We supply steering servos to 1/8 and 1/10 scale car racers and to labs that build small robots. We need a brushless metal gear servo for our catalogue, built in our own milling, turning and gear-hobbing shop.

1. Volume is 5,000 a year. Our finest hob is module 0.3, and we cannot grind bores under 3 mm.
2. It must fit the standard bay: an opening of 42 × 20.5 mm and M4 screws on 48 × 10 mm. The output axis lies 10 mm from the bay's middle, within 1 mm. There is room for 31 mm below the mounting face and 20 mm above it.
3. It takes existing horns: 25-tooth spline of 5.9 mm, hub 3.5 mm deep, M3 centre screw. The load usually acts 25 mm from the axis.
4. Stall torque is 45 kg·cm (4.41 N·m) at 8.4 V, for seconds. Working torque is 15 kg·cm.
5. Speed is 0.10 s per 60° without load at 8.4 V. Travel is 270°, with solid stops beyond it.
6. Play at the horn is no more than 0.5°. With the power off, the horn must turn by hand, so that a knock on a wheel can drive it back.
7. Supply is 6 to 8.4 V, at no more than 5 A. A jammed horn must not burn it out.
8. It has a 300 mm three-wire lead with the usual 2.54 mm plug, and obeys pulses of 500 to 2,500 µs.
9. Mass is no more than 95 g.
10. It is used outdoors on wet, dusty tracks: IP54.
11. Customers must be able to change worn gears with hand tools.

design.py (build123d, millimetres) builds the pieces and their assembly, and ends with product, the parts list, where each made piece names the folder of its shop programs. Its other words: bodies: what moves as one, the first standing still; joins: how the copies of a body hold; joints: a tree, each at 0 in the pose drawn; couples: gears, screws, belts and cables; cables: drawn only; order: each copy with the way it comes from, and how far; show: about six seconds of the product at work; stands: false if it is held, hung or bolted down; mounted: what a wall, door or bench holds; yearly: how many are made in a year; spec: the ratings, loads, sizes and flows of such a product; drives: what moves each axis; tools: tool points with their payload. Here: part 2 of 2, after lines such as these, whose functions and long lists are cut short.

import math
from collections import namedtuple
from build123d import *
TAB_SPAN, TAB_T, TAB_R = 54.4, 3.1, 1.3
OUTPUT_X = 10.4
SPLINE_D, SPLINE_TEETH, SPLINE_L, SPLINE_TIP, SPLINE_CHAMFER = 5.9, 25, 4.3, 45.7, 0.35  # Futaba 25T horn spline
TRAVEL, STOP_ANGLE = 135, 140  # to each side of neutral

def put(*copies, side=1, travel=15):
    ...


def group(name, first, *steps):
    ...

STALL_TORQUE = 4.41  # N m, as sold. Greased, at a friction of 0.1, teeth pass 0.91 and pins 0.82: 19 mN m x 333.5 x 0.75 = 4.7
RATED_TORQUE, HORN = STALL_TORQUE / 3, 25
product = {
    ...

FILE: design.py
    "order": [
        {"put": ["Middle case-1"]},
        group("centre pin", ["Bush-1"], put("Centre pin-1")),  # pressed in flush, against the anvil
        put("@centre pin"),
        put("Second pin-1"),
        put("Potentiometer-1", "Potentiometer shaft-1", side=-1, travel=35),
        put("Small screw-3", "Small screw-4", side=-1, travel=25),
        # Motor, board and lead are soldered together on the bench, with the grommet on the lead. The sensor's plug hangs out of the case
        # on its wires, and is mated beside it. All go in, and come out for service, as one unit.
        group("board", ["Control board-1"], put("Sensor socket-1")),
        group("drive", ["Motor-1", "Motor rotor-1"], put("Motor pinion-1"), put("@board", side=-1), put("Sensor plug-1")),
        put("@drive", "Grommet-1", "Lead plug-1", side=-1, travel=30),
        group("bottom", ["Bottom cover-1"], put("Insulating pad-1"), put("Case seal-2")),
        put("@bottom", side=-1),  # its lip steers the board, while the motor is still free to turn in its cradle
        put(*(f"Bottom screw-{n}" for n in range(1, 5)), side=-1),
        put("Small screw-1", "Small screw-2"),
        # Pins, bores, teeth and both bearings get lithium EP grease with MoS2, NLGI 1, 0.5 g in all.
        group("first gear", ["First wheel-1"], put("First pinion-1")),
        put("@first gear"),
        put("Shim-1"),
        group("second gear", ["Second wheel-1"], put("Second pinion-1")),
        put("@second gear"),
        group("output", ["Output gear-1"], put("Lower bearing inner ring-1", "Lower bearing outer ring-1", side=-1)),
        group("third gear", ["Third pinion-1"], put("Third wheel-1")),
        group("last stage", ["@output"], {"put": ["@third gear"], "from": [-1, 0, 0], "travel": 10}),  # meshed by hand, with the third wheel in the output's neck
        put("@last stage"),
        put("Case seal-1", travel=20),
        group("top", ["Top cover-1"], put("Bush-2", "Small bush-1", "Shaft seal-1", side=-1), put("Upper bearing inner ring-1", "Upper bearing outer ring-1", side=-1)),
        put("@top", travel=25),
        put(*(f"Top screw-{n}" for n in range(1, 5)), travel=20),
    ],
    "show": [
        {"move": {"output": TRAVEL}, "seconds": 1.2},
        {"move": {"output": -TRAVEL}, "seconds": 2},
        {"move": {"output": 45}, "seconds": 1.2},
        {"move": {"output": -45}, "seconds": 0.9},
        {"move": {"output": 0}, "seconds": 0.7},
    ],
    "stands": False,
    "mounted": ["Top cover-1"],
    "spec": {
        "size": [TAB_SPAN, None, SPLINE_TIP],
        "grams": 80,
        "volts": 8.4,
        "watts": 38,  # at stall, for seconds, until the controller cuts back; holding the rated torque takes 4 W
        "ip": 54,  # an estimate
        "loads": [{"joint": "output", "newton_metres": STALL_TORQUE}, {"on": "Output gear-1", "newtons": 1000 * STALL_TORQUE / HORN, "way": [0, 1, 0], "at": [OUTPUT_X, 0, SPLINE_TIP - SPLINE_L / 2]}],
    },
}
